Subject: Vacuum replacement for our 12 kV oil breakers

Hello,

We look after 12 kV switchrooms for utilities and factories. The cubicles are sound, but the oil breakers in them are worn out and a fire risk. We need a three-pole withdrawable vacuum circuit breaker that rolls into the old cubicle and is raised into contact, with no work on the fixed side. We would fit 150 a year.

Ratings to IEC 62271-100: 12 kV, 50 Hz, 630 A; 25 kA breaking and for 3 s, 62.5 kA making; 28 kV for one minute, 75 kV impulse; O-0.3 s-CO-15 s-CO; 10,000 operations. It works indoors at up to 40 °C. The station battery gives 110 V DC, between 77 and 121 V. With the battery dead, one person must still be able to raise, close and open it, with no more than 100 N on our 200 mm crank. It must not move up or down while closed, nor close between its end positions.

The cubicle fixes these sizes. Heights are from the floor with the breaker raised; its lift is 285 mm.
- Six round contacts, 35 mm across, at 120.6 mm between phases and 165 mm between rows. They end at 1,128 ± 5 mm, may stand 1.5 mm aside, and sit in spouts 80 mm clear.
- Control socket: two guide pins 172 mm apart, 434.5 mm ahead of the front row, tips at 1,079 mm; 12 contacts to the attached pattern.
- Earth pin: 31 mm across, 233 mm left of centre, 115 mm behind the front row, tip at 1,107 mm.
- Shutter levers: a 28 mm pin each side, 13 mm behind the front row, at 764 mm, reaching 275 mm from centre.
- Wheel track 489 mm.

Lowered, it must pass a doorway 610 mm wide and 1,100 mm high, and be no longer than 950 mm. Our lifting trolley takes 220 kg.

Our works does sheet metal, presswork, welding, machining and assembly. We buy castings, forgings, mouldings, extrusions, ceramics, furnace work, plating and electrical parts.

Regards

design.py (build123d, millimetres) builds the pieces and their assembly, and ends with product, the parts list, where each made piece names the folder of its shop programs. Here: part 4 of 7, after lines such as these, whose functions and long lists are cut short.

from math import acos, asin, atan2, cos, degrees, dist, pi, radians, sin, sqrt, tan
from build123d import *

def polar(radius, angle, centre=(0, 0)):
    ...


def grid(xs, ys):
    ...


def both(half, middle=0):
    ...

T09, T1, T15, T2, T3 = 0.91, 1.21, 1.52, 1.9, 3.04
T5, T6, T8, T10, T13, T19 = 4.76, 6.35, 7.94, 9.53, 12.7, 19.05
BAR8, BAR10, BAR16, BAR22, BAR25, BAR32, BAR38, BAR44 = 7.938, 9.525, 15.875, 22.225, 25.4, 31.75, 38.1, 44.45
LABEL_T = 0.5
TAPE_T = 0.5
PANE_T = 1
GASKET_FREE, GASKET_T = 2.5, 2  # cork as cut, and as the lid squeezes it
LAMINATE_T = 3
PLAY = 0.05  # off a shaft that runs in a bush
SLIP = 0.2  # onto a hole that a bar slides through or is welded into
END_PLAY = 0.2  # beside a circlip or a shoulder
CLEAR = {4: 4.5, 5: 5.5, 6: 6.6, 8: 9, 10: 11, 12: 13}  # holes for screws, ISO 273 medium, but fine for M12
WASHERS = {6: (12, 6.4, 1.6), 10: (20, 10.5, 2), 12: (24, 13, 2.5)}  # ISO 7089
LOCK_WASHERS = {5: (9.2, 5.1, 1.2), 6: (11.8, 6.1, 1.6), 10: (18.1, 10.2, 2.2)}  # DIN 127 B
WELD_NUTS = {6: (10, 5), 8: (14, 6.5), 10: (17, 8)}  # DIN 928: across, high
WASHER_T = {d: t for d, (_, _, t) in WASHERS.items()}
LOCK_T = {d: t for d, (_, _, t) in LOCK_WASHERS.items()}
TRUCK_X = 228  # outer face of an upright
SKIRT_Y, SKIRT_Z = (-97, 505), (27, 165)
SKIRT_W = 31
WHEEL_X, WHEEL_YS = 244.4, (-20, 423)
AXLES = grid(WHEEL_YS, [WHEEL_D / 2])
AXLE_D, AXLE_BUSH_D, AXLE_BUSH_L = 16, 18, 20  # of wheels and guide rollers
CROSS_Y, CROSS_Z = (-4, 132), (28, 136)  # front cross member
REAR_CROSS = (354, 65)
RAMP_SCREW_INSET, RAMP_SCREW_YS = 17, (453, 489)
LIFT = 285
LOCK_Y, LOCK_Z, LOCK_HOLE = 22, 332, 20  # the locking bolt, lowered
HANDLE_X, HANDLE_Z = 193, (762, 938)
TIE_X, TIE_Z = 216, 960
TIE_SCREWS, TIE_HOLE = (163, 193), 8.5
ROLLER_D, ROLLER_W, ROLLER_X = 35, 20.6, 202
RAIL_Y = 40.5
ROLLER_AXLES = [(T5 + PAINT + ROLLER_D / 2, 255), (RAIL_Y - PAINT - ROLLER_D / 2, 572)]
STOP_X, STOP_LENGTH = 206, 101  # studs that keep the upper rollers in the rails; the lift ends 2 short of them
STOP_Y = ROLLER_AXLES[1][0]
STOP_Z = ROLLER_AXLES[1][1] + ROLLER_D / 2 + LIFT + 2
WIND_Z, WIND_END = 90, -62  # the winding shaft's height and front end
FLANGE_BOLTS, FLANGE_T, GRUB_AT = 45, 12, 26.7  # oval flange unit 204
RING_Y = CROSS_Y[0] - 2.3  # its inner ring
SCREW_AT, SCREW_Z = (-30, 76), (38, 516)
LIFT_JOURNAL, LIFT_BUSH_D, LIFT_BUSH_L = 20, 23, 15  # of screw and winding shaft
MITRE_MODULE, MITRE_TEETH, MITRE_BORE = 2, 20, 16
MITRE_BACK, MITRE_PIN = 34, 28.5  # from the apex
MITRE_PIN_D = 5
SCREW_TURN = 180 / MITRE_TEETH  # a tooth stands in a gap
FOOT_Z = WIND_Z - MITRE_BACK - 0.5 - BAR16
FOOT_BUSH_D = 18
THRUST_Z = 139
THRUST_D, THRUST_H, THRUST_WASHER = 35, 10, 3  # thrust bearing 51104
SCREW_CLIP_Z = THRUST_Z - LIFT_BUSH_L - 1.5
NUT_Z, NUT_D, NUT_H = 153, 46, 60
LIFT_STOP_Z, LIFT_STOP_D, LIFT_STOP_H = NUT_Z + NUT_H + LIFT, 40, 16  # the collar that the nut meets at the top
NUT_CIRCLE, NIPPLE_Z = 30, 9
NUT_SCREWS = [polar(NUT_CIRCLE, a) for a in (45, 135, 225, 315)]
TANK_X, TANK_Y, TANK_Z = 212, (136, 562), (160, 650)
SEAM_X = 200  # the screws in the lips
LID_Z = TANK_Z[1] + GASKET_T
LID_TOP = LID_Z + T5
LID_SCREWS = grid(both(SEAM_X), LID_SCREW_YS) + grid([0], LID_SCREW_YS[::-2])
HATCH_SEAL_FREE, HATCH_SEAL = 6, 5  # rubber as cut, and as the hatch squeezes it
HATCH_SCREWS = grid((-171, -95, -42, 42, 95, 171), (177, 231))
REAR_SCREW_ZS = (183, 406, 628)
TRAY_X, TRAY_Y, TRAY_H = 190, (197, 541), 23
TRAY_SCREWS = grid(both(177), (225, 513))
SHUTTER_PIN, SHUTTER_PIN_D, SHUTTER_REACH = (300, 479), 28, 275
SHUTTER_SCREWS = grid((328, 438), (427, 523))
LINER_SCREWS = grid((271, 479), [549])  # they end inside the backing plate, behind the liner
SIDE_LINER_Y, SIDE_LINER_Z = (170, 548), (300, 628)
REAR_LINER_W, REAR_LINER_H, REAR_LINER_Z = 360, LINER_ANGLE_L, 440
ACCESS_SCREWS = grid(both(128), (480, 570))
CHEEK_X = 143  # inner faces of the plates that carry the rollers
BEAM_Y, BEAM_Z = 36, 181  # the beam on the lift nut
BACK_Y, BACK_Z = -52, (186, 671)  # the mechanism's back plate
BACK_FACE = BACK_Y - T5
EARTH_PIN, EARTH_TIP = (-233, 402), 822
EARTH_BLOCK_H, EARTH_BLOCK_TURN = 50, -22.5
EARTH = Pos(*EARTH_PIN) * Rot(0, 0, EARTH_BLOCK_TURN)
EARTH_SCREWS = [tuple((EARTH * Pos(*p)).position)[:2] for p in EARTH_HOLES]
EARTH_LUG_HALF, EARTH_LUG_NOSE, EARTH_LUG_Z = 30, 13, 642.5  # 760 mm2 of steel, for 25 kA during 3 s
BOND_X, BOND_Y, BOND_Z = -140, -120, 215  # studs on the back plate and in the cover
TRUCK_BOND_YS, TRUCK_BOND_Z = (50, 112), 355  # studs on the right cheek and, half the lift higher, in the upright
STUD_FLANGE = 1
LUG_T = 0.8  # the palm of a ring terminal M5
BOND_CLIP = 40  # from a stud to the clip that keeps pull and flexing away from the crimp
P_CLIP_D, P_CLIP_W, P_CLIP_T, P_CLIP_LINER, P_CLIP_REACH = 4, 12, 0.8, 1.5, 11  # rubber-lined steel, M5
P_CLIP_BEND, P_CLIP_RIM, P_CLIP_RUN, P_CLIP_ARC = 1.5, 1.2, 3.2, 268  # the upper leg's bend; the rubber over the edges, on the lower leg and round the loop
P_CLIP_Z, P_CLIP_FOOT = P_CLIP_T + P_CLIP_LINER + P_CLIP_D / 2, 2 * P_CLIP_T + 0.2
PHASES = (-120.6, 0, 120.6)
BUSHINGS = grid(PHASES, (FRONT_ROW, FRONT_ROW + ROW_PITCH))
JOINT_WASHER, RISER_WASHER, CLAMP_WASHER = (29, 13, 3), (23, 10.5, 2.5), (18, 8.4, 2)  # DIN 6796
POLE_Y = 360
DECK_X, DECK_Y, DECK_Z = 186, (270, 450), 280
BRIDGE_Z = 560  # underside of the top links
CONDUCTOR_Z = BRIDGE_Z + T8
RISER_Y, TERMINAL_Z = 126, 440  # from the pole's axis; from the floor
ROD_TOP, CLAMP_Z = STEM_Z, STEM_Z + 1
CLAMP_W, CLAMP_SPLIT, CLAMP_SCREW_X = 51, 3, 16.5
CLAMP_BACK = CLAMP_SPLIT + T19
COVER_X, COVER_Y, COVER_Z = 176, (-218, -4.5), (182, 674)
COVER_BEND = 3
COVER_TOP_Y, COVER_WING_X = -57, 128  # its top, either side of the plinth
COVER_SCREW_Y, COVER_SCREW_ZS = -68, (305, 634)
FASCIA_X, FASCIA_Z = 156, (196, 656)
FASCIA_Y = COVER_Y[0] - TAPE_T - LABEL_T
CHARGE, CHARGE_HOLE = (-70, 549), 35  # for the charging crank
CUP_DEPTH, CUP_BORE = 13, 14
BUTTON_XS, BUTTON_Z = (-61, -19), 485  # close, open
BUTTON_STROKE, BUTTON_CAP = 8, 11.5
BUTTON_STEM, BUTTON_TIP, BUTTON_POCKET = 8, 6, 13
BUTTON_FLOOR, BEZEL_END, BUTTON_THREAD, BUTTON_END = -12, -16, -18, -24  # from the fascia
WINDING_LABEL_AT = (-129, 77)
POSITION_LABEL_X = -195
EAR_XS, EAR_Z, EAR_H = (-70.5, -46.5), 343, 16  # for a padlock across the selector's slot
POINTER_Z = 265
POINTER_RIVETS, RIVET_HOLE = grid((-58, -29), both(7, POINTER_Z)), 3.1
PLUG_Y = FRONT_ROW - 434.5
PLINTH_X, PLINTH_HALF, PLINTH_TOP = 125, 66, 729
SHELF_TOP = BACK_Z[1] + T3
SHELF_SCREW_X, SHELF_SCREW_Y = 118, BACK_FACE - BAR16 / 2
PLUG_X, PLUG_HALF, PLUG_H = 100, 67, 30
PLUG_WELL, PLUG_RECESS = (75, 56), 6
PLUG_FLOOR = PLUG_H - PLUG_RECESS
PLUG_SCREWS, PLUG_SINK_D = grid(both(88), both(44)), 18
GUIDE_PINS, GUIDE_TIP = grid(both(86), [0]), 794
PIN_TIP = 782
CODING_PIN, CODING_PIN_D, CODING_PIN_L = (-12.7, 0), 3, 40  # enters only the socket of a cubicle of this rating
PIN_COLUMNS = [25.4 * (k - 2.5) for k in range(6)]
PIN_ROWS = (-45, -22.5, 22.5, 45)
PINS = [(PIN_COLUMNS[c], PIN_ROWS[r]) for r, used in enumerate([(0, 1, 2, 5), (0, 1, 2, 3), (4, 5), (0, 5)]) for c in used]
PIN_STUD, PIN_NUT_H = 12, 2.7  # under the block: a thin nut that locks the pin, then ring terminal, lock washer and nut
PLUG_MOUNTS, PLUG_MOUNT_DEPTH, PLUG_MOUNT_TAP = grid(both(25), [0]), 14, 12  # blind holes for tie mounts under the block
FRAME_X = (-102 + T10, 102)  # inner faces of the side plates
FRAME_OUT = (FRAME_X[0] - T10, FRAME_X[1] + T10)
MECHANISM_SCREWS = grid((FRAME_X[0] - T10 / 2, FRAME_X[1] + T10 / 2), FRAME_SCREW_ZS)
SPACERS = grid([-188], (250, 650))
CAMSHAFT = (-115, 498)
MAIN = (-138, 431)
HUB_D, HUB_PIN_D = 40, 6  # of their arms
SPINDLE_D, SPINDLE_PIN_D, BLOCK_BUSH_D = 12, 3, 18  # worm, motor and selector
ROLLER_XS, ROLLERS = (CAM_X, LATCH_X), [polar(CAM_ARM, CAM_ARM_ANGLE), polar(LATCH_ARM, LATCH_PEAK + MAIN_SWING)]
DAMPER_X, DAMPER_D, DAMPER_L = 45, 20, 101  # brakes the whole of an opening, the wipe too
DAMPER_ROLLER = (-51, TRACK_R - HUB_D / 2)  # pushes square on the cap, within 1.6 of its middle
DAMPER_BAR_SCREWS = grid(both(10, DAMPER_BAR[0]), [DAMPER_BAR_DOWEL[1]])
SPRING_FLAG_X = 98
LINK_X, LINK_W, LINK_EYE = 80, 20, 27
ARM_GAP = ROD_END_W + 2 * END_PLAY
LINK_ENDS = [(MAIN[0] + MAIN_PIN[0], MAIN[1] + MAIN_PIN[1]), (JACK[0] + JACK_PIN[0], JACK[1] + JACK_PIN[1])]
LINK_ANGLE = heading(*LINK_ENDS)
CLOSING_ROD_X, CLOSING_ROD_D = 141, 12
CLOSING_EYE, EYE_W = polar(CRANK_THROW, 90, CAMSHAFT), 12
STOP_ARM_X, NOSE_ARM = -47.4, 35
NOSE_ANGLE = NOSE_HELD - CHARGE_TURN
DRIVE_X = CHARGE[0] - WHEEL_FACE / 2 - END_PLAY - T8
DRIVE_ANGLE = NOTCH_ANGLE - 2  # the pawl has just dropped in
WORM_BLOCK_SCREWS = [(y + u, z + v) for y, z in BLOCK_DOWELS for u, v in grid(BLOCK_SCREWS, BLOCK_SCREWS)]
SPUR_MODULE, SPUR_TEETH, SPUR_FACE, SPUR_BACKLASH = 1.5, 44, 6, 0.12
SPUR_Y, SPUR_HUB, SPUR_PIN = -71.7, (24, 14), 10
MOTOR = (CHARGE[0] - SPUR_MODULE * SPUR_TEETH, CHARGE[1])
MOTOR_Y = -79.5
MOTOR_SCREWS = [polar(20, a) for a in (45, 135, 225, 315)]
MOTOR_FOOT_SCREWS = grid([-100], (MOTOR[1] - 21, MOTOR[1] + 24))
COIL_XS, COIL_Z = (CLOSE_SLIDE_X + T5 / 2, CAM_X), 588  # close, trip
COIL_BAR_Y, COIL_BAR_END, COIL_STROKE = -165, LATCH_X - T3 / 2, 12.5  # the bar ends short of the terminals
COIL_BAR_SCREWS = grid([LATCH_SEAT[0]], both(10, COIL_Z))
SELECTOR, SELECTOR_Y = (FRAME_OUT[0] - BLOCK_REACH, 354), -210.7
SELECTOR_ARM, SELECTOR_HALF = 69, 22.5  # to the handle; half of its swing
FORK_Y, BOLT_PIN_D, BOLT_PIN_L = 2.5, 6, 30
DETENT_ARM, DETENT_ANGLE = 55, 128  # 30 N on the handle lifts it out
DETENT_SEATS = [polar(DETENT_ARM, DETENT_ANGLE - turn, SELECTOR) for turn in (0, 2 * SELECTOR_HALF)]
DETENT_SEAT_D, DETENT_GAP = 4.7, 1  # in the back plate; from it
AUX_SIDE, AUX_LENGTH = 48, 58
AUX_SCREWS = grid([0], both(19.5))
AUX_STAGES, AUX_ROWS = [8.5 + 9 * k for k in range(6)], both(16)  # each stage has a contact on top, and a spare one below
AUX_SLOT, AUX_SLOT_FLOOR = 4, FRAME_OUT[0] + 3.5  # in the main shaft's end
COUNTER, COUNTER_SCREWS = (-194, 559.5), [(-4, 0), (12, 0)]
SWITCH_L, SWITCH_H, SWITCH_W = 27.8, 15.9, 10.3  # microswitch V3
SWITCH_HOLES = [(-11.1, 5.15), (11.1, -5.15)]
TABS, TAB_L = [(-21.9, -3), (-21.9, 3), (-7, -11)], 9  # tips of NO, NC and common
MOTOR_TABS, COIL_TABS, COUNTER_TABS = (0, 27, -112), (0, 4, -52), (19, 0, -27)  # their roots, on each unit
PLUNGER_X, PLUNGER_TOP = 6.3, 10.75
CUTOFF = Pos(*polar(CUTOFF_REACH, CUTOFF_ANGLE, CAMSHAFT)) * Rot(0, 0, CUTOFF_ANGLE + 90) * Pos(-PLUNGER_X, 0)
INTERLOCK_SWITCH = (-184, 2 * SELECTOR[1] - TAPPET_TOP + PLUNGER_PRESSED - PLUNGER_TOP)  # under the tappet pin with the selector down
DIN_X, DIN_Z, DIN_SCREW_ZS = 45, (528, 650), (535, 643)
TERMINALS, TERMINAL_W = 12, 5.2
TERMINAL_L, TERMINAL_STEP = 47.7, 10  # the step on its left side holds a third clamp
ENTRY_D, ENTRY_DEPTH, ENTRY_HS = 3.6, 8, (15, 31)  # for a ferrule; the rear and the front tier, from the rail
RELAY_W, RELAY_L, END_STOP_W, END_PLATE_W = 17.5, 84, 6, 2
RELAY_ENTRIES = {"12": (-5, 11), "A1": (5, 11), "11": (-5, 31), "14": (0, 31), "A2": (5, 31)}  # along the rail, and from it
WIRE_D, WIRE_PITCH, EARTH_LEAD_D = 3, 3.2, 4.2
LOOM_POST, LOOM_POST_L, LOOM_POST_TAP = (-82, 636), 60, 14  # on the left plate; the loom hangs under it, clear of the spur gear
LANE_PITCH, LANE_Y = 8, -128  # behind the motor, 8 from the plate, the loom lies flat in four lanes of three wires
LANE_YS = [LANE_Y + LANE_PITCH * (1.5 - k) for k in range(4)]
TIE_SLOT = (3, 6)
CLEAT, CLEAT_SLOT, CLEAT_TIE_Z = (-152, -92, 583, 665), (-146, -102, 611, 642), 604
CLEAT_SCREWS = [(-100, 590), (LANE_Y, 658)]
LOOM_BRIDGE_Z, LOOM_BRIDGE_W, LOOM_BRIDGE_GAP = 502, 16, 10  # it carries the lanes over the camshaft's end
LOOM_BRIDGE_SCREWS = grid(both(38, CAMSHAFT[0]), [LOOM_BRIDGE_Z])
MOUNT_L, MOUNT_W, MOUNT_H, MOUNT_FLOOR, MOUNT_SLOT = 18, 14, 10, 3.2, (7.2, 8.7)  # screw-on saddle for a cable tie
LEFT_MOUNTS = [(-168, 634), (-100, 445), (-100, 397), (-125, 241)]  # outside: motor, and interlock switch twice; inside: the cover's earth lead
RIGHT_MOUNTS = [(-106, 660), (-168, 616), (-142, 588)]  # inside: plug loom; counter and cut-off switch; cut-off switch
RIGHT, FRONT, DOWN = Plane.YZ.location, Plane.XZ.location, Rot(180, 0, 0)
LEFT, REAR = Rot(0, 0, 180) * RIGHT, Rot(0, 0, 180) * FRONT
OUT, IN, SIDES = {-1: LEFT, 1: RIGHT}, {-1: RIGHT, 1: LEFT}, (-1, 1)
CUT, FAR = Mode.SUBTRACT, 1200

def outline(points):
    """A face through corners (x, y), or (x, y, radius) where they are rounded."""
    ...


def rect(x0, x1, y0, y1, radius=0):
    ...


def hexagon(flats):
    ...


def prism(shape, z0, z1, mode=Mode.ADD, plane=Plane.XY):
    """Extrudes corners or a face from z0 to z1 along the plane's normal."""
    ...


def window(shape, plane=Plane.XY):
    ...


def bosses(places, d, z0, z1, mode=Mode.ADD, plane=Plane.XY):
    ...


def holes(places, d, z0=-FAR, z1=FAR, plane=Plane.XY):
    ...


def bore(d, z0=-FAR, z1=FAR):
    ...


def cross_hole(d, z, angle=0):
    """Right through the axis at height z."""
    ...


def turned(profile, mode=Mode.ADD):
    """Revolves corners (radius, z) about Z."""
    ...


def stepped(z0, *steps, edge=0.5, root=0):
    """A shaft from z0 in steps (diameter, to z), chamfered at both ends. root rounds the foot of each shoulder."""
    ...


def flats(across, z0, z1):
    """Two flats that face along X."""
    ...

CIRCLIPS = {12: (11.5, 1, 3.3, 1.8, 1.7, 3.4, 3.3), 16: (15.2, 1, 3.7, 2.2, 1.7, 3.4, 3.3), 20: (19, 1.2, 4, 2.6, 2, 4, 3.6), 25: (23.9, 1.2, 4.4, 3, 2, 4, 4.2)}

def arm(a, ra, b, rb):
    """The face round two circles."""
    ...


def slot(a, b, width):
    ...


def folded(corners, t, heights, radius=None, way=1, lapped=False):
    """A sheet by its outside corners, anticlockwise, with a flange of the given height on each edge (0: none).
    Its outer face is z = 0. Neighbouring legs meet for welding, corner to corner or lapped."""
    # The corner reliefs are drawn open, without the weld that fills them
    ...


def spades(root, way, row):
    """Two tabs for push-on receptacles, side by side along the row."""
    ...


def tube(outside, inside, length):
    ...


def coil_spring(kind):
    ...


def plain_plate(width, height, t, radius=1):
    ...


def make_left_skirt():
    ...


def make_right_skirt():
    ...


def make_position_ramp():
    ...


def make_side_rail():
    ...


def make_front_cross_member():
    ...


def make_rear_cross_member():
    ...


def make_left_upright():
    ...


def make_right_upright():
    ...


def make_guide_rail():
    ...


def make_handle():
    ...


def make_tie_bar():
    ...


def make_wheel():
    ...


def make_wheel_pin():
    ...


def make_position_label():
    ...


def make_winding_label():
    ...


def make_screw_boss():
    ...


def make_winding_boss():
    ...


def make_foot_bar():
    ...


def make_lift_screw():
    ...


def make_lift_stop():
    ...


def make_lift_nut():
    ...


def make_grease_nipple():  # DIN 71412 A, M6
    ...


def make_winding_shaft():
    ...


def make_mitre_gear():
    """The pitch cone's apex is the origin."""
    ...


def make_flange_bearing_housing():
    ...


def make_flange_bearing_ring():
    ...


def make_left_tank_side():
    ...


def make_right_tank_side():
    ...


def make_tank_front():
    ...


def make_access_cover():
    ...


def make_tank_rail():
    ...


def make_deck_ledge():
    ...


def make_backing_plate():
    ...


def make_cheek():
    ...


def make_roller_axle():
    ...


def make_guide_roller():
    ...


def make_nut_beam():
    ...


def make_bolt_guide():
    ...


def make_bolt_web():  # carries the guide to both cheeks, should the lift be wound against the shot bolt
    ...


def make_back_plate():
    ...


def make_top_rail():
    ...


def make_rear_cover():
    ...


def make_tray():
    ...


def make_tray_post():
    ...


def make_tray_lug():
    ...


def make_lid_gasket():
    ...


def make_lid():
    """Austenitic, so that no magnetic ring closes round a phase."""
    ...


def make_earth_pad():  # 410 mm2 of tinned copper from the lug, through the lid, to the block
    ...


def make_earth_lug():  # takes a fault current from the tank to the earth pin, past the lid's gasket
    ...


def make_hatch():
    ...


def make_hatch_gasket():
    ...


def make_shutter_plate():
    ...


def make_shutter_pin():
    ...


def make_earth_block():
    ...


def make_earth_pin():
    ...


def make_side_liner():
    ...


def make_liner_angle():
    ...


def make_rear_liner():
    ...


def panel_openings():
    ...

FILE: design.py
def overlay(t):
    with BuildPart() as part:
        prism(rect(*both(FASCIA_X), *FASCIA_Z, 18), 0, t)
        panel_openings()
    return part.part


def make_fascia():
    return overlay(LABEL_T)


def make_fascia_tape():  # double-sided foam, which lets the fascia grow with heat
    return overlay(TAPE_T)


def make_window_pane():
    return plain_plate(56, 38, PANE_T)


def make_crank_cup():  # keeps fingers from the gears
    with BuildPart() as part:
        stepped(0, (CHARGE_HOLE + 11, 2), (CHARGE_HOLE + 4, CUP_DEPTH + 1.5))
        bore(CHARGE_HOLE, 0, CUP_DEPTH)
        bore(CUP_BORE)
    return part.part


def make_padlock_ear():
    with BuildPart() as part:
        r = EAR_H / 2
        prism([(T2, -r), (T2, r), (-19, r, r - 0.5), (-19, -r, r - 0.5)], 0, T3)
        holes([(-11, 0)], 8)
    return part.part


def make_pointer():
    with BuildPart() as part:
        folded(rect(-64, -1, *both(13)), T1, [0, 4, 0, 0], way=-1)
        prism([(-13, -4), (13, -4), (0, -23, 0.5)], -1 - T1, -1, plane=Plane.YZ)
        holes([(y, z - POINTER_Z) for y, z in POINTER_RIVETS], RIVET_HOLE)
    return part.part


def make_button_bezel():
    with BuildPart() as part:
        turned([(0, BEZEL_END), (10, BEZEL_END), (11, BEZEL_END + 1), (11, -2.5), (9.8, -2.5), (9.8, 0), (18, 0), (18, 8, 8), (13.5, 15, 1.5), (0, 15)])  # 22 mm device, M22 x 1.5
        bore(21.4, BUTTON_CAP - BUTTON_STROKE)
        bore(BUTTON_POCKET, BUTTON_FLOOR)
        bore(BUTTON_STEM + SLIP)
    return part.part


def make_button():
    with BuildPart() as part:
        stepped(BUTTON_END, (BUTTON_TIP, BUTTON_THREAD), (4.7, BEZEL_END), (BUTTON_STEM, BUTTON_CAP), (21, BUTTON_CAP + 5), edge=0.8)
    return part.part


def make_button_pusher():
    with BuildPart() as part:
        stepped(BUTTON_END, (T13, BEZEL_END), edge=0.3)
        bore(BUTTON_TIP)
    return part.part


def make_button_spring():
    return coil_spring("button")


def make_instruction_plate():
    return plain_plate(114, 48, LABEL_T)


def make_warning_plate():
    return plain_plate(117, 43, LABEL_T)


def make_rating_plate():
    return plain_plate(100, 41, LABEL_T)


# ---------------------------------------------------------------- Control plug and wiring

def make_plug_shelf():
    with BuildPart() as part:
        prism(rect(*both(PLINTH_X), -PLINTH_HALF, COVER_TOP_Y - PLUG_Y, 1), 0, T3)
        window(rect(*both(100), -58, 58, 8))
        holes(grid(both(SHELF_SCREW_X), [SHELF_SCREW_Y - PLUG_Y]), CLEAR[6])
    return part.part


def make_plinth():
    with BuildPart() as part:
        folded(rect(*both(PLINTH_X), *both(PLINTH_HALF)), T2, [PLINTH_TOP - SHELF_TOP] * 4, COVER_BEND, way=-1, lapped=True)
        window(rect(*both(74), *both(54), 6))
        holes(PLUG_SCREWS, CLEAR[8])
    return part.part


def make_plug_block():
    with BuildPart() as part:
        prism(rect(*both(PLUG_X), *both(PLUG_HALF), 3), 0, PLUG_H)
        prism(rect(*both(PLUG_WELL[0]), *both(PLUG_WELL[1]), 7), PLUG_FLOOR, PLUG_H, CUT)
        prism(arm(GUIDE_PINS[0], 8.5, GUIDE_PINS[1], 8.5), PLUG_FLOOR, PLUG_H, CUT)
        holes(grid(PIN_COLUMNS, PIN_ROWS), 5)
        holes(PLUG_MOUNTS, 5, 0, PLUG_MOUNT_DEPTH)
        holes(GUIDE_PINS, 8)
        holes([CODING_PIN], CODING_PIN_D, PIN_TIP - PLINTH_TOP - CODING_PIN_L - 2, PLUG_H)
        with Locations(*[(x, y, PLUG_H) for x, y in PLUG_SCREWS]):
            CounterSinkHole(CLEAR[8] / 2, PLUG_SINK_D / 2, counter_sink_angle=90)
    return part.part


def make_pin_label():
    """Lies in the well, over the unused holes."""
    with BuildPart() as part:
        add(plain_plate(*(2 * half - 2 for half in PLUG_WELL), LABEL_T, 6))
        holes([*PINS, CODING_PIN], 7)
    return part.part


def make_plug_guide_pin():
    with BuildPart() as part:
        tip = GUIDE_TIP - PLINTH_TOP - PLUG_FLOOR
        turned([(0, -20), (3.3, -20), (4, -19.3), (4, -2.5), (3.1, -2.5), (3.1, 0), (7, 0), (7, tip - 22, 20), (3.4, tip - 9, 15), (2.8, tip, 2.5), (0, tip)])
    return part.part


def make_plug_contact_pin():
    with BuildPart() as part:
        tip, foot = PIN_TIP - PLINTH_TOP - PLUG_FLOOR, -PLUG_FLOOR - PIN_STUD
        turned([(0, foot), (2, foot), (2.5, foot + 0.5), (2.5, -2), (1.9, -2), (1.9, 0), (3.1, 0), (3.1, 4), (2.3, 5), (3.1, tip - 10), (3.1, tip, 2.8), (0, tip)])
    return part.part


def make_terminal_rail():  # DIN rail 35 x 7.5
    with BuildPart() as part:
        half = [(13.5, 0), (13.5, 6.5), (17.5, 6.5), (17.5, 7.5), (12.5, 7.5), (12.5, 1)]
        prism(half + [(-x, z) for x, z in half[::-1]], DIN_Z[0] - DIN_Z[1], 0, plane=Plane.XZ)
        holes([(0, z - DIN_Z[0]) for z in DIN_SCREW_ZS], 5.3)
    return part.part


def tie_slots(z):
    """Either side of each lane."""
    for y in [*LANE_YS, LANE_YS[-1] - LANE_PITCH]:
        window(rect(*both(TIE_SLOT[0] / 2, y + LANE_PITCH / 2), *both(TIE_SLOT[1] / 2, z), 1))


def make_loom_cleat():  # gathers the wires and keeps them off the plate's edges
    with BuildPart() as part:
        prism(rect(*CLEAT, 6), 0, LAMINATE_T)
        window(rect(*CLEAT_SLOT, 3))
        tie_slots(CLEAT_TIE_Z)
        holes(CLEAT_SCREWS, CLEAR[5])
    return part.part


def make_loom_bridge():
    with BuildPart() as part:
        prism(slot(*LOOM_BRIDGE_SCREWS, LOOM_BRIDGE_W), 0, LAMINATE_T)
        tie_slots(LOOM_BRIDGE_Z)
        holes(LOOM_BRIDGE_SCREWS, CLEAR[5])
    return part.part


def make_loom_post():  # hexagon standoff M6
    with BuildPart() as part:
        Cylinder(0.59 * FLATS[6], LOOM_POST_L, align=(Align.CENTER, Align.CENTER, Align.MIN))
        chamfer(part.edges().filter_by(GeomType.CIRCLE), 0.8)
        with BuildSketch():
            RegularPolygon(FLATS[6] / 2, 6, major_radius=False, rotation=30)
        extrude(amount=LOOM_POST_L, mode=Mode.INTERSECT)
        for z in (0, LOOM_POST_L):
            bore(6, *both(LOOM_POST_TAP, z))
    return part.part


def make_tie_mount():
    """The wires run along X; the tie passes over the screw's head."""
    with BuildPart() as part:
        add(plain_plate(MOUNT_L, MOUNT_W, MOUNT_H, 3))
        window(rect(*both(2.6), *MOUNT_SLOT), Plane.XZ)
        bore(10.2, MOUNT_FLOOR)
        bore(5.3)
    return part.part


def make_p_clip():
    """The wire runs along Y, above the origin."""
    r, bend, upper = P_CLIP_Z - P_CLIP_T / 2, P_CLIP_BEND + P_CLIP_T / 2, P_CLIP_FOOT - P_CLIP_T / 2
    fall = degrees(asin((P_CLIP_Z - upper - bend) / (r + bend)))
    knee, toe = polar(r + bend, -fall, (0, P_CLIP_Z)), P_CLIP_REACH + P_CLIP_W / 2
    with BuildPart() as part:
        with BuildLine(Plane.XZ) as path:
            Line((toe, P_CLIP_T / 2), (0, P_CLIP_T / 2))
            CenterArc((0, P_CLIP_Z), r, -90, -270 - fall)
            CenterArc(knee, bend, 180 - fall, 90 + fall)
            Line((knee[0], upper), (toe, upper))
        with BuildSketch(Plane.YZ.offset(toe)):
            Rectangle(P_CLIP_W, P_CLIP_T, align=(Align.CENTER, Align.MIN))
        sweep(path=path.line)
        holes([(P_CLIP_REACH, 0)], 5.3)
        fillet(part.edges().filter_by(Axis.Z).group_by(Axis.X)[-1], 0.4 * P_CLIP_W)
    return part.part


def make_p_clip_liner():
    with BuildPart() as part:
        with BuildSketch(Plane.YZ) as channel:
            add(outline(rect(*both(P_CLIP_W / 2 + P_CLIP_RIM), -0.8, P_CLIP_T + P_CLIP_LINER)))
            add(outline(rect(*both(P_CLIP_W / 2 + PLAY), -PLAY, P_CLIP_T + PLAY)), mode=CUT)
            add(outline(rect(*both(P_CLIP_W / 2 - 2), -1, 0)), mode=CUT)
        extrude(amount=P_CLIP_RUN)
        revolve(channel.sketch, Axis((0, 0, P_CLIP_Z), (0, 1, 0)), P_CLIP_ARC)
        split(bisect_by=Plane.XY)
    return part.part


def rail_device(width, height, shoulder, nose, depth):
    """With a DIN foot; z = 0 is the face of the rail's lips."""
    with BuildPart() as part:
        prism(rect(*both(height / 2), *both(width / 2)), -5.5, shoulder)
        prism(rect(*both(nose / 2), *both(width / 2)), shoulder, depth)
        prism(rect(*both(16), *both(width)), -5.5, 0, CUT)
        prism(rect(*both(17.6), *both(width)), -1.2, 0, CUT)
    return part.part


def rail_clamps(face, entries):
    """Wire entries (y, z) in the face at that x, and the wells of their screws."""
    inward = -1 if face > 0 else 1
    holes(entries, ENTRY_D, face, face + inward * ENTRY_DEPTH, Plane.YZ)
    for y, z in entries:
        covered = any(v == y and w > z for v, w in entries)
        holes([(face + inward * (12 if covered else 5), y)], ENTRY_D, z + 4, FAR)


def terminal_body(width):
    with BuildPart() as part:
        add(rail_device(width, TERMINAL_L, 38, 28, 42))
        prism(rect(-TERMINAL_L / 2 - TERMINAL_STEP, -TERMINAL_L / 2, *both(width / 2)), -5.5, 24)
    return part.part


def make_terminal():
    with BuildPart() as part:
        half = TERMINAL_L / 2
        add(terminal_body(TERMINAL_W))
        for face, z in ((half, ENTRY_HS[0]), (-half - TERMINAL_STEP, ENTRY_HS[0]), (-half, ENTRY_HS[1])):
            rail_clamps(face, [(0, z)])
    return part.part


def make_relay():
    with BuildPart() as part:
        add(rail_device(RELAY_W, RELAY_L, 44, 45, 58))
        rail_clamps(-RELAY_L / 2, list(RELAY_ENTRIES.values()))
        rail_clamps(RELAY_L / 2, [p for p in RELAY_ENTRIES.values() if p[1] == ENTRY_HS[1]])  # the spare contact
    return part.part


def make_auxiliary_switch():
    with BuildPart() as part:
        prism(rect(*both(AUX_SIDE / 2), *both(AUX_SIDE / 2), 4), 0, AUX_LENGTH)
        bore(8.1, 0, 20)
        holes(AUX_SCREWS, 4, 0, 9)
        for s in SIDES:
            face = s * AUX_SIDE / 2
            holes(grid(AUX_ROWS, AUX_STAGES), ENTRY_D, face - s * ENTRY_DEPTH, face, Plane.XZ)
            holes(grid(AUX_ROWS, AUX_STAGES), 6, face - s * 3, face, Plane.YZ)  # wells of the clamps' screws
    return part.part


def make_auxiliary_spindle():
    with BuildPart() as part:
        stepped(-3.4, (8, 20))
        flats(AUX_SLOT - PLAY, -4, 0)
    return part.part


def make_counter():
    with BuildPart() as part:
        prism(rect(*both(19), *both(14), 2), -42, 0)
        prism(rect(-20, -18, *both(5)), -33, -13, CUT)
        holes(COUNTER_SCREWS, 4, -9, 0)
        spades(COUNTER_TABS, (1, 0, 0), (0, 0, 1))
    return part.part


def make_microswitch():
    with BuildPart() as part:
        prism(rect(*both(SWITCH_L / 2), *both(SWITCH_H / 2), 2), 0, SWITCH_W)
        for x, y in TABS:
            prism(rect(x, x + TAB_L, *both(0.25, y)), *both(2.4, SWITCH_W / 2))
        prism(rect(x + TAB_L - 0.5, x + TAB_L, y, 0), *both(2.4, SWITCH_W / 2))  # the common's root
        holes(SWITCH_HOLES, 3.1)
        prism(rect(*both(1.5, PLUNGER_X), 2.8, 8), *both(2.15, SWITCH_W / 2), CUT)
    return part.part


def make_microswitch_plunger():
    with BuildPart() as part:
        x0, x1 = both(1.4, PLUNGER_X)
        prism([(x0, 5), (x1, 5), (x1, PLUNGER_TOP, 1.2), (x0, PLUNGER_TOP, 1.2)], *both(2.05, SWITCH_W / 2))
    return part.part


# ---------------------------------------------------------------- Standard parts

FLATS = {5: 8, 6: 10, 8: 13, 10: 16, 12: 18, 14: 21, 22: 27}


def cap_screw(d, length):  # ISO 4762
    head, key = {3: (5.5, 2.5), 4: (7, 3), 5: (8.5, 4), 6: (10, 5), 8: (13, 6), 10: (16, 8), 12: (18, 10)}[d]
    with BuildPart() as part:
        stepped(-length, (d, 0), (head, d), edge=d / 12)
        prism(hexagon(key), 0.45 * d, d, CUT)
    return part.part


def button_screw(d, length):  # ISO 7380
    head, key, high = *{5: (9.5, 3), 6: (10.5, 4), 8: (14, 5), 10: (17.5, 6)}[d], 0.55 * d
    with BuildPart() as part:
        turned([(0, -length), (d / 2 - 0.6, -length), (d / 2, 0.6 - length), (d / 2, 0), (head / 2, 0), (0.47 * head, high, 0.9 * high), (0, high)])
        prism(hexagon(key), 0.35 * high, high, CUT)
    return part.part


def countersunk_screw(length):  # ISO 10642 M8
    with BuildPart() as part:
        turned([(0, -length), (3.2, -length), (4, 0.8 - length), (4, -4.96), (8.96, 0), (0, 0)])
        prism(hexagon(5), -3.5, 0, CUT)
    return part.part


def hex_head(d, high):
    r = FLATS[d] / 2
    prism(hexagon(2 * r), 0, high)
    turned([(0, 0), (r, 0), (1.2 * r, 0.12 * r), (1.2 * r, high - 0.12 * r), (r, high), (0, high)], Mode.INTERSECT)


def hex_bolt(d, length):  # ISO 4017
    with BuildPart() as part:
        hex_head(d, {6: 4, 8: 5.3, 10: 6.4, 12: 7.5}[d])
        stepped(-length, (d, 1), edge=0.6)
    return part.part


def nut(d, high, collar=0):  # ISO 4032, 4035, and 7040 with its collar
    with BuildPart() as part:
        hex_head(d, high)
        if collar:
            stepped(high - 1, (0.93 * FLATS[d], high + collar), edge=1)
        bore(d)
    return part.part


def weld_nut(d):  # DIN 928, its pips melted down
    across, high = WELD_NUTS[d]
    with BuildPart() as part:
        add(plain_plate(across, across, high))
        bore(d)
    return part.part


def washer(d):
    return tube(*WASHERS[d])


def lock_washer(d):  # pressed flat
    return tube(*LOCK_WASHERS[d])


def disc_spring(outside, inside, t, high):
    with BuildPart() as part:
        turned([(inside / 2, high - t), (outside / 2, 0), (outside / 2, t), (inside / 2, high)])
    return part.part


def pin(d, length):
    with BuildPart() as part:
        stepped(0, (d, length), edge=d / 10)
    return part.part


def stud(d, length):
    with BuildPart() as part:
        stepped(-length, (d, 0), edge=0.6)
    return part.part


def weld_stud():  # ISO 13918 PT M5 x 12
    with BuildPart() as part:
        stepped(0, (6.5, STUD_FLANGE), (4.5, 2), (5, 12), edge=0.3)
    return part.part


def grub_screw():  # ISO 4026 M6 x 6
    with BuildPart() as part:
        add(stud(6, 6))
        prism(hexagon(3), -3, 0, CUT)
    return part.part


def spring_pin(d, length):  # ISO 8752, along X about its middle
    with BuildPart() as part:
        bosses([(0, 0)], d, *both(length / 2), plane=Plane.YZ)
        cross_hole(0.6 * d, 0)
    return part.part


def circlip(shaft):  # DIN 471
    d, t, lug, width, hole, lug_width, gap = CIRCLIPS[shaft]
    r, across, hanging = d / 2, (gap + lug_width) / 2, (Align.CENTER, Align.MAX)
    with BuildPart() as part:
        with BuildSketch() as ring:
            with Locations((0, 0.2 * width)):
                Circle(r + 0.8 * width)
            with Locations(*grid(both(across), [-0.6 * r])):
                Rectangle(lug_width, r + lug, align=hanging)
            Circle(r + lug, mode=Mode.INTERSECT)
            Circle(r, mode=CUT)
            Rectangle(gap, r + 2 * lug, align=hanging, mode=CUT)
            fillet(ring.vertices(), 0.15 * width)
        extrude(amount=t)
        holes(grid(both(across), [-sqrt((r + lug - hole) ** 2 - across ** 2)]), hole)
    return part.part


def rivet(d, grip):
    with BuildPart() as part:
        r, h = 0.87 * d, 0.6 * d
        turned([(0, -grip - h), (r, -grip - h, 0.9 * h), (r, -grip), (d / 2, -grip), (d / 2, 0), (r, 0), (r, h, 0.9 * h), (0, h)])
    return part.part


def flanged_bush():  # sintered, 12 x 18 x 12
    with BuildPart() as part:
        stepped(-9, (BLOCK_BUSH_D, 0), (24, 3), edge=0.3)
        bore(SPINDLE_D)
    return part.part


# ---------------------------------------------------------------- Places and names

def at_x(x, place=(0, 0), way=RIGHT, turn=0):
    """On the plane x, at (y, z)."""
    return Pos(x, *place) * way * Rot(0, 0, turn)


def at_y(y, place=(0, 0), way=FRONT, turn=0):
    """On the plane y, at (x, z)."""
    return Pos(place[0], y, place[1]) * way * Rot(0, 0, turn)


def at_z(z, place=(0, 0), way=Location(), turn=0):
    return Pos(*place, z) * way * Rot(0, 0, turn)


def placed(piece, places):
    return [place * piece for place in places]


def raised(places, height):
    return [place * Pos(0, 0, height) for place in places]


def pair(middle, gap, place=(0, 0), t=T6, turn=0):
    """Two plates of thickness t, either side of a gap."""
    return [at_x(x, place, turn=turn) for x in (middle - gap / 2 - t, middle + gap / 2)]


def sides(x, places, ways=OUT):
    return [at_x(s * x, p, ways[s]) for s in SIDES for p in places]


def poles(z, y=0, way=Location()):
    return [at_z(z, (x, POLE_Y + y), way) for x in PHASES]


def bushings(z, offsets=((0, 0),)):
    return [at_z(z, (x + u, y + v)) for x, y in BUSHINGS for u, v in offsets]


def each(name, last, first=1):
    return [f"{name}-{k}" for k in range(first, last + 1)]


def nth(k, *names):
    return [f"{name}-{k}" for name in names]


def one(*names):
    return nth(1, *names)


def share(name, k, count):
    """The k-th set of so many copies."""
    return each(name, k * count, (k - 1) * count + 1)


def made(material, finish, *names, **more):
    return {name: {"folder": name.lower().replace(" ", "_"), "material": material, "finish": finish, **more} for name in names}


def unit(bought, material, finish, grams, **more):
    return {"bought": bought, "material": material, "finish": finish, "grams": grams, **more}


def thread(male, d, pitch, z0, z1, places=((0, 0),)):
    return [{"male": male, "d": d, "pitch": pitch, "from": [x, y, z0], "to": [x, y, z1]} for x, y in places]


WAYS = {"right": (1, 0, 0), "left": (-1, 0, 0), "rear": (0, 1, 0), "front": (0, -1, 0), "above": (0, 0, 1), "below": (0, 0, -1)}


def put(copies, way=None, travel=60, **more):
    return {"put": [copies] if isinstance(copies, str) else copies, **({"from": WAYS.get(way, way), "travel": travel} if way else {}), **more}


def put_sides(name, count, travel=60, ways=("left", "right")):
    return [put(share(name, k, count // 2), way, travel) for k, way in enumerate(ways, 1)]


def put_locked(name, count, *way, **more):
    """Lock washers, then their screws."""
    return [put(each(f"{name} {part}", count), *way, **more) for part in ("lock washer", "screw")]


def group(name, *steps):
    return {"group": name, "steps": list(steps)}


def copies_in(steps):
    return [c for step in steps for c in (copies_in(step["steps"]) if "group" in step else step["put"]) if c[0] != "@"]


def joined(how, copies, *others):
    return [[a, b, how] for a in ([copies] if isinstance(copies, str) else copies) for b in others]


def paired(how, a, b, count):
    return [[f"{a}-{k}", f"{b}-{k}", how] for k in range(1, count + 1)]


def joint(kind, moves, on, at, axis, travel=None, **more):
    return {"name": moves, "type": kind, "on": on, "moves": moves, "at": list(at), "axis": list(WAYS.get(axis, axis)), **({"range": travel} if travel else {}), **more}


def spot(place, *offset):
    return tuple((place * Pos(*offset)).position)


def pointing(place, *way):
    return tuple(Vector(spot(place, *way)) - place.position)


def bundle_r(wires):
    return WIRE_D * max(1, 0.6 * sqrt(wires))


def wire_end(on, by, at, out, **more):
    return {"on": on, "by": by, "at": at, "out": WAYS.get(out, out), **more}


def breakout(at, along):
    return {"at": at, "along": WAYS.get(along, along)}


def tie(on, at, along, **more):
    return {"tie": on, **breakout(at, along), **more}


def dressed(*via, **more):
    """A run that is bent by hand along its points, which give its length."""
    return {"via": list(via), "dressed": True, **more}


if __name__ == "__main__":
    wall, liner = TANK_X - T3, TANK_X - T3 - T10 - LAMINATE_T
    winding = (SCREW_AT[0], WIND_Z)
    winding_bolts = grid(both(FLANGE_BOLTS, SCREW_AT[0]), [WIND_Z])
    screw_place = at_z(WIND_Z, SCREW_AT, turn=SCREW_TURN)
    motor_place = at_y(MOTOR_Y, MOTOR, REAR, 180 / SPUR_TEETH)
    spur_places = [at_y(SPUR_Y, CHARGE, REAR), motor_place * Pos(0, 0, SPUR_Y - MOTOR_Y)]
    mitre_places = [at_y(SCREW_AT[1], winding), screw_place * DOWN]

    closing_rod = Pos(CLOSING_ROD_X, *CLOSING_EYE)
    flags = [at_x(x, MAIN) for x in (LINK_X - ARM_GAP / 2 - T6, SPRING_FLAG_X + T3)]
    notch = at_x(DRIVE_X, CAMSHAFT, turn=DRIVE_ANGLE)
    nose = at_x(STOP_ARM_X, polar(NOSE_ARM, NOSE_ANGLE, CAMSHAFT))
    rollers = [at_x(x, MAIN) * Pos(*p) for x, p in [*zip(ROLLER_XS, ROLLERS), (DAMPER_X, DAMPER_ROLLER)]]
    link_pins = [at_x(LINK_X, end) for end in LINK_ENDS]
    link = at_x(LINK_X, LINK_ENDS[0], turn=LINK_ANGLE) * Rot(0, 90, 0)
    fork_place = at_y(FORK_Y + T6, SELECTOR, turn=SELECTOR_HALF)
    detent_arm = at_y(BACK_FACE - DETENT_GAP, SELECTOR, turn=DETENT_ANGLE)
    detent = at_y(BACK_FACE - DETENT_GAP, DETENT_SEATS[0], REAR)
    buttons = [at_y(FASCIA_Y, (x, BUTTON_Z)) for x in BUTTON_XS]
    coils = [at_y(COIL_BAR_Y + T13, (x, COIL_Z)) for x in COIL_XS]
    cutoff_switch = at_x(FRAME_X[1] - SWITCH_W) * CUTOFF
    interlock_switch = at_x(FRAME_X[0] + SWITCH_W, INTERLOCK_SWITCH, LEFT)
    plug = at_z(PLINTH_TOP, (0, PLUG_Y))
    pin_studs = [plug * at_z(0, p, DOWN) for p in PINS]
    mounts = [*[at_x(FRAME_OUT[0], p, LEFT, turn) for p, turn in zip(LEFT_MOUNTS, (0, 90, 90))], at_x(FRAME_X[0], LEFT_MOUNTS[3]),
              *[at_x(FRAME_X[1], p, LEFT, turn) for p, turn in zip(RIGHT_MOUNTS, (90, 90, 0))], *[plug * at_z(0, p, DOWN) for p in PLUG_MOUNTS]]
    frame_ends = [(FRAME_OUT[0], LEFT), (FRAME_OUT[1], RIGHT)]
    cover_bond = [at_y(BACK_FACE, (BOND_X, BOND_Z)), at_x(T2 - COVER_X, (BOND_Y, BOND_Z))]
    truck_bond = [at_x(CHEEK_X + T6, (TRUCK_BOND_YS[0], TRUCK_BOND_Z), RIGHT, -90), at_x(TRUCK_X - T5, (TRUCK_BOND_YS[1], TRUCK_BOND_Z + LIFT / 2), LEFT, -90)]
    bond_studs = cover_bond + truck_bond
    clip_studs = [p * at_z(0, (BOND_CLIP, P_CLIP_REACH), turn=90) for p in [*truck_bond, at_z(COVER_Z[0] + T2, (T2 - COVER_X, BOND_Y))]]
    # The faces that washers bear on
    shutter_seats = sides(TANK_X + T5 + WASHER_T[10], SHUTTER_SCREWS)
    joint_seats = poles(CONDUCTOR_Z) + [at_z(BRIDGE_Z, p, DOWN) for p in BUSHINGS]
    riser_seats = poles(TERMINAL_Z, RISER_Y, REAR)
    clamp_seats = [p * Pos(x, 0) for p in poles(CLAMP_Z + T19 / 2, -CLAMP_BACK, FRONT) for x in both(CLAMP_SCREW_X)]
    access_seats = [at_y(TANK_Y[0] - T2, p) for p in ACCESS_SCREWS]
    frame_seats = [at_x(x, p, way) for x, way in frame_ends for p in SPACERS + DAMPER_BAR_SCREWS]
    coil_bar_seats = [at_x(FRAME_OUT[0], p, LEFT) for p in COIL_BAR_SCREWS]
    block_seats = [at_x(FRAME_OUT[0], p, LEFT) for p in WORM_BLOCK_SCREWS]
    spring_guide_seats = [at_x(COIL_BAR_END + T3, p) for p in COIL_BAR_SCREWS]
    mechanism_seats = [at_y(BACK_Y, p, REAR) for p in MECHANISM_SCREWS]
    motor_foot_seats = [at_x(FRAME_OUT[0] - T3, p, LEFT) for p in MOTOR_FOOT_SCREWS]
    motor_seats = [at_y(MOTOR_Y + T3, MOTOR, REAR) * Pos(*p) for p in MOTOR_SCREWS]
    rail_seats = [at_y(BACK_FACE - 1, (DIN_X, z)) for z in DIN_SCREW_ZS]
    cleat_seats = [at_x(FRAME_OUT[0] - LAMINATE_T, p, LEFT) for p in CLEAT_SCREWS]
    bridge_feet = [at_x(FRAME_OUT[0], p, LEFT) for p in LOOM_BRIDGE_SCREWS]
    bridge_seats = raised(bridge_feet, LOOM_BRIDGE_GAP + LAMINATE_T)
    post_seat = at_x(FRAME_OUT[0], LOOM_POST, LEFT)
    mount_seats = raised(mounts, MOUNT_FLOOR)
    lug_seats = raised(pin_studs, PIN_NUT_H + LUG_T)
    clips, clip_seats = [p * Pos(-P_CLIP_REACH, 0, STUD_FLANGE) for p in clip_studs], raised(clip_studs, STUD_FLANGE + P_CLIP_FOOT)
    rear_cover_seats = [at_y(TANK_Y[1] + T2, p, REAR) for p in grid(both(SEAM_X), REAR_SCREW_ZS)]
    cover_seats = sides(COVER_X, grid([COVER_SCREW_Y], COVER_SCREW_ZS))
    shelf_seats = [Pos(x, SHELF_SCREW_Y, SHELF_TOP) for x in both(SHELF_SCREW_X)]

    assembly = Compound(children=[
        at_z(CROSS_Z[1]) * make_front_cross_member(),  # Front cross member
        at_x(0, REAR_CROSS) * make_rear_cross_member(),  # Rear cross member
        at_x(-TRUCK_X - SKIRT_W) * make_left_skirt(),  # Left skirt
        at_x(TRUCK_X + SKIRT_W, way=LEFT) * make_right_skirt(),  # Right skirt
        at_x(TRUCK_X + SKIRT_W, (0, SKIRT_Z[1])) * make_position_ramp(),  # Position ramp
        *placed(button_screw(6, 12), [Pos(TRUCK_X + SKIRT_W - RAMP_SCREW_INSET, y, SKIRT_Z[1] + T3) for y in RAMP_SCREW_YS]),  # Ramp screw
        *placed(weld_nut(6), [at_z(SKIRT_Z[1] - T3, (TRUCK_X + SKIRT_W - RAMP_SCREW_INSET, y), DOWN) for y in RAMP_SCREW_YS]),  # Ramp nut
        *placed(make_side_rail(), pair(0, 2 * TRUCK_X, t=T5)),  # Side rail
        at_x(-TRUCK_X) * make_left_upright(),  # Left upright
        at_x(TRUCK_X, way=LEFT) * make_right_upright(),  # Right upright
        *placed(make_guide_rail(), [Pos(x, RAIL_Y, CROSS_Z[1]) for x in both(TRUCK_X - T5 - BAR22 / 2)]),  # Guide rail
        *placed(make_handle(), [at_x(x, (0, HANDLE_Z[0])) for x in both(HANDLE_X)]),  # Handle
        Pos(0, T5, TIE_Z) * make_tie_bar(),  # Tie bar
        *placed(button_screw(8, 20), [at_y(0, (s * x, TIE_Z)) for s in SIDES for x in TIE_SCREWS]),  # Tie bar screw
        *placed(stud(8, STOP_LENGTH), [Pos(x, STOP_Y, STOP_Z + STOP_LENGTH) for x in both(STOP_X)]),  # Stop stud
        *placed(nut(8, 6.8, 2.4), [Pos(x, STOP_Y, TIE_Z + T13 / 2) for x in both(STOP_X)]),  # Stop lock nut
        *placed(make_wheel(), sides(WHEEL_X, AXLES)),  # Wheel
        *placed(tube(AXLE_BUSH_D, AXLE_D, AXLE_BUSH_L), sides(WHEEL_X - AXLE_BUSH_L / 2, AXLES)),  # Wheel bush
        *placed(make_wheel_pin(), sides(TRUCK_X + SKIRT_W, AXLES, IN)),  # Wheel pin
        *placed(circlip(AXLE_D), sides(TRUCK_X - END_PLAY, AXLES, IN)),  # Wheel circlip
        *placed(make_position_label(), [at_y(0, (POSITION_LABEL_X, POINTER_Z + 3 + z)) for z in (0, LIFT)]),  # Position label
        at_y(CROSS_Y[0], WINDING_LABEL_AT) * make_winding_label(),  # Winding label

        at_z(CROSS_Z[1], SCREW_AT) * make_screw_boss(),  # Screw boss
        at_y(CROSS_Y[0] + T5, winding, REAR) * make_winding_boss(),  # Winding boss
        at_z(FOOT_Z, SCREW_AT) * make_foot_bar(),  # Foot bar
        at_z(FOOT_Z + 0.4, SCREW_AT) * tube(FOOT_BUSH_D, MITRE_BORE, LIFT_BUSH_L),  # Foot bush
        *placed(tube(LIFT_BUSH_D, LIFT_JOURNAL, LIFT_BUSH_L), [at_z(THRUST_Z - LIFT_BUSH_L, SCREW_AT), mitre_places[0] * Pos(0, 0, MITRE_BACK + 1)]),  # Lift bush
        at_z(THRUST_Z, SCREW_AT) * tube(THRUST_D, LIFT_JOURNAL + 1, THRUST_H - THRUST_WASHER),  # Thrust bearing housing washer
        at_z(THRUST_Z + THRUST_H - THRUST_WASHER, SCREW_AT) * tube(THRUST_D, LIFT_JOURNAL, THRUST_WASHER),  # Thrust bearing shaft washer
        screw_place * make_lift_screw(),  # Lift screw
        at_z(SCREW_CLIP_Z, SCREW_AT) * circlip(LIFT_JOURNAL),  # Lift screw circlip
        at_z(LIFT_STOP_Z, SCREW_AT, turn=SCREW_TURN) * make_lift_stop(),  # Lift stop
        at_z(LIFT_STOP_Z + LIFT_STOP_H / 2, SCREW_AT, turn=SCREW_TURN) * spring_pin(HUB_PIN_D, LIFT_STOP_D),  # Lift stop pin
        *placed(make_mitre_gear(), mitre_places),  # Mitre gear
        *placed(spring_pin(MITRE_PIN_D, 30), [p * Pos(0, 0, MITRE_PIN) for p in mitre_places]),  # Mitre gear pin
        mitre_places[0] * make_winding_shaft(),  # Winding shaft
        at_y(CROSS_Y[0], winding) * make_flange_bearing_housing(),  # Flange bearing housing
        at_y(RING_Y, winding) * make_flange_bearing_ring(),  # Flange bearing inner ring
        at_x(SCREW_AT[0] + 16 - PLAY / 2, (RING_Y - GRUB_AT, WIND_Z)) * grub_screw(),  # Grub screw
        *placed(hex_bolt(10, 30), [at_y(CROSS_Y[0] - FLANGE_T, p) for p in winding_bolts]),  # Flange bolt
        *placed(nut(10, 8.4), [at_y(CROSS_Y[0] + T5, p, REAR) for p in winding_bolts]),  # Flange nut
        at_z(NUT_Z, SCREW_AT) * make_lift_nut(),  # Lift nut
        at_y(SCREW_AT[1] - NUT_D / 2, (SCREW_AT[0], NUT_Z + NIPPLE_Z)) * make_grease_nipple(),  # Grease nipple
        *placed(cap_screw(6, 20), [at_z(BEAM_Z + T10, SCREW_AT) * Pos(*p) for p in NUT_SCREWS]),  # Lift nut screw

        at_y(TANK_Y[0]) * make_tank_front(),  # Tank front
        at_x(-TANK_X) * make_left_tank_side(),  # Left tank side
        at_x(TANK_X, way=LEFT) * make_right_tank_side(),  # Right tank side
        *placed(make_tank_rail(), [Pos(0, TANK_Y[1], TANK_Z[1]), Pos(0, TANK_Y[1], TANK_Z[0]) * Rot(0, 180, 0)]),  # Tank rail
        *placed(make_deck_ledge(), [at_z(DECK_Z - T13, (s * wall, POLE_Y), turn=90 + 90 * s) for s in SIDES]),  # Deck ledge
        *placed(make_backing_plate(), pair(0, 2 * (wall - T10), t=T10)),  # Backing plate
        *placed(make_cheek(), pair(0, 2 * CHEEK_X)),  # Cheek
        at_z(BEAM_Z, SCREW_AT) * make_nut_beam(),  # Nut beam
        *placed(make_roller_axle(), [at_x(0, p) for p in ROLLER_AXLES]),  # Roller axle
        *placed(make_guide_roller(), sides(ROLLER_X, ROLLER_AXLES)),  # Guide roller
        *placed(tube(AXLE_BUSH_D, AXLE_D, AXLE_BUSH_L), sides(ROLLER_X + 0.3, ROLLER_AXLES)),  # Roller bush
        at_x(0, (LOCK_Y, LOCK_Z)) * make_bolt_guide(),  # Bolt guide
        at_y(LOCK_Y) * make_bolt_web(),  # Bolt web
        at_y(BACK_Y) * make_back_plate(),  # Back plate
        Pos(0, SHELF_SCREW_Y, BACK_Z[1]) * make_top_rail(),  # Top rail
        *placed(make_side_liner(), pair(0, 2 * liner, t=LAMINATE_T)),  # Side liner
        *placed(make_liner_angle(), [at_z(SIDE_LINER_Z[1], (s * liner, sum(SIDE_LINER_Y) / 2), turn=90 + 90 * s) for s in SIDES]),  # Liner angle
        *placed(button_screw(6, 12), sides(TANK_X, LINER_SCREWS)),  # Liner screw
        at_y(TANK_Y[0]) * make_access_cover(),  # Access cover
        *placed(lock_washer(6), access_seats),  # Access cover lock washer
        *placed(button_screw(6, 10), raised(access_seats, LOCK_T[6])),  # Access cover screw
        *placed(make_shutter_plate(), pair(0, 2 * TANK_X, t=T5)),  # Shutter plate
        *placed(make_shutter_pin(), sides(TANK_X + T5, [SHUTTER_PIN])),  # Shutter pin
        *placed(washer(10), sides(TANK_X + T5, SHUTTER_SCREWS)),  # Shutter washer
        *placed(lock_washer(10), shutter_seats),  # Shutter lock washer
        *placed(cap_screw(10, 20), raised(shutter_seats, LOCK_T[10])),  # Shutter screw
        at_y(TANK_Y[1], way=REAR) * make_rear_cover(),  # Rear cover
        at_y(TANK_Y[1], (0, REAR_LINER_Z)) * make_rear_liner(),  # Rear liner
        *placed(make_liner_angle(), [Plane((s * REAR_LINER_W / 2, TANK_Y[1] - LAMINATE_T, REAR_LINER_Z), (0, -1, 0), (s, 0, 0)).location for s in SIDES]),  # Liner angle
        *placed(lock_washer(6), rear_cover_seats),  # Rear cover lock washer
        *placed(button_screw(6, 12), raised(rear_cover_seats, LOCK_T[6])),  # Rear cover screw
        *placed(weld_nut(6), [at_y(TANK_Y[1] - T3, p) for p in grid(both(SEAM_X), REAR_SCREW_ZS)]),  # Rear cover nut
        at_z(TANK_Z[0] - TRAY_H) * make_tray(),  # Tray
        *placed(make_tray_post(), [at_z(TANK_Z[0] - TRAY_H + T2, p) for p in TRAY_SCREWS]),  # Tray post
        *placed(make_tray_lug(), [at_z(TANK_Z[0] + T3, p, turn=180 * (p[0] < 0)) for p in TRAY_SCREWS]),  # Tray lug
        *placed(hex_bolt(6, 35), [at_z(TANK_Z[0] - TRAY_H, p, DOWN) for p in TRAY_SCREWS]),  # Tray screw

        at_z(TANK_Z[1] + (GASKET_T - GASKET_FREE) / 2) * make_lid_gasket(),  # Lid gasket
        at_z(LID_Z) * make_lid(),  # Lid
        *placed(button_screw(6, 16), [at_z(LID_TOP, p) for p in LID_SCREWS[:-1]]),  # Lid screw
        at_z(LID_TOP, LID_SCREWS[-1]) * button_screw(6, 20),  # Lid front screw
        *placed(weld_nut(6), [at_z(TANK_Z[1] - (T5 if p == LID_SCREWS[-1] else T3), p, DOWN) for p in LID_SCREWS]),  # Lid nut
        at_z(LID_TOP + (HATCH_SEAL - HATCH_SEAL_FREE) / 2) * make_hatch_gasket(),  # Hatch gasket
        at_z(LID_TOP + HATCH_SEAL) * make_hatch(),  # Hatch
        *placed(washer(6), [at_z(LID_TOP + HATCH_SEAL + T3, p) for p in HATCH_SCREWS]),  # Hatch washer
        *placed(hex_bolt(6, 20), [at_z(LID_TOP + HATCH_SEAL + T3 + WASHER_T[6], p) for p in HATCH_SCREWS]),  # Hatch screw
        *placed(weld_nut(6), [at_z(LID_Z, p, DOWN) for p in HATCH_SCREWS]),  # Hatch nut
        at_z(EARTH_LUG_Z, EARTH_SCREWS[0]) * make_earth_pad(),  # Earth pad
        at_z(LID_TOP) * EARTH * make_earth_block(),  # Earth block
        at_z(LID_TOP + EARTH_BLOCK_H, EARTH_PIN) * make_earth_pin(),  # Earth pin
        at_z(EARTH_LUG_Z, EARTH_SCREWS[0]) * make_earth_lug(),  # Earth lug
        at_z(LID_TOP + EARTH_BLOCK_H - RISER_WASHER[2], EARTH_SCREWS[0]) * tube(*RISER_WASHER),  # Earth lug washer
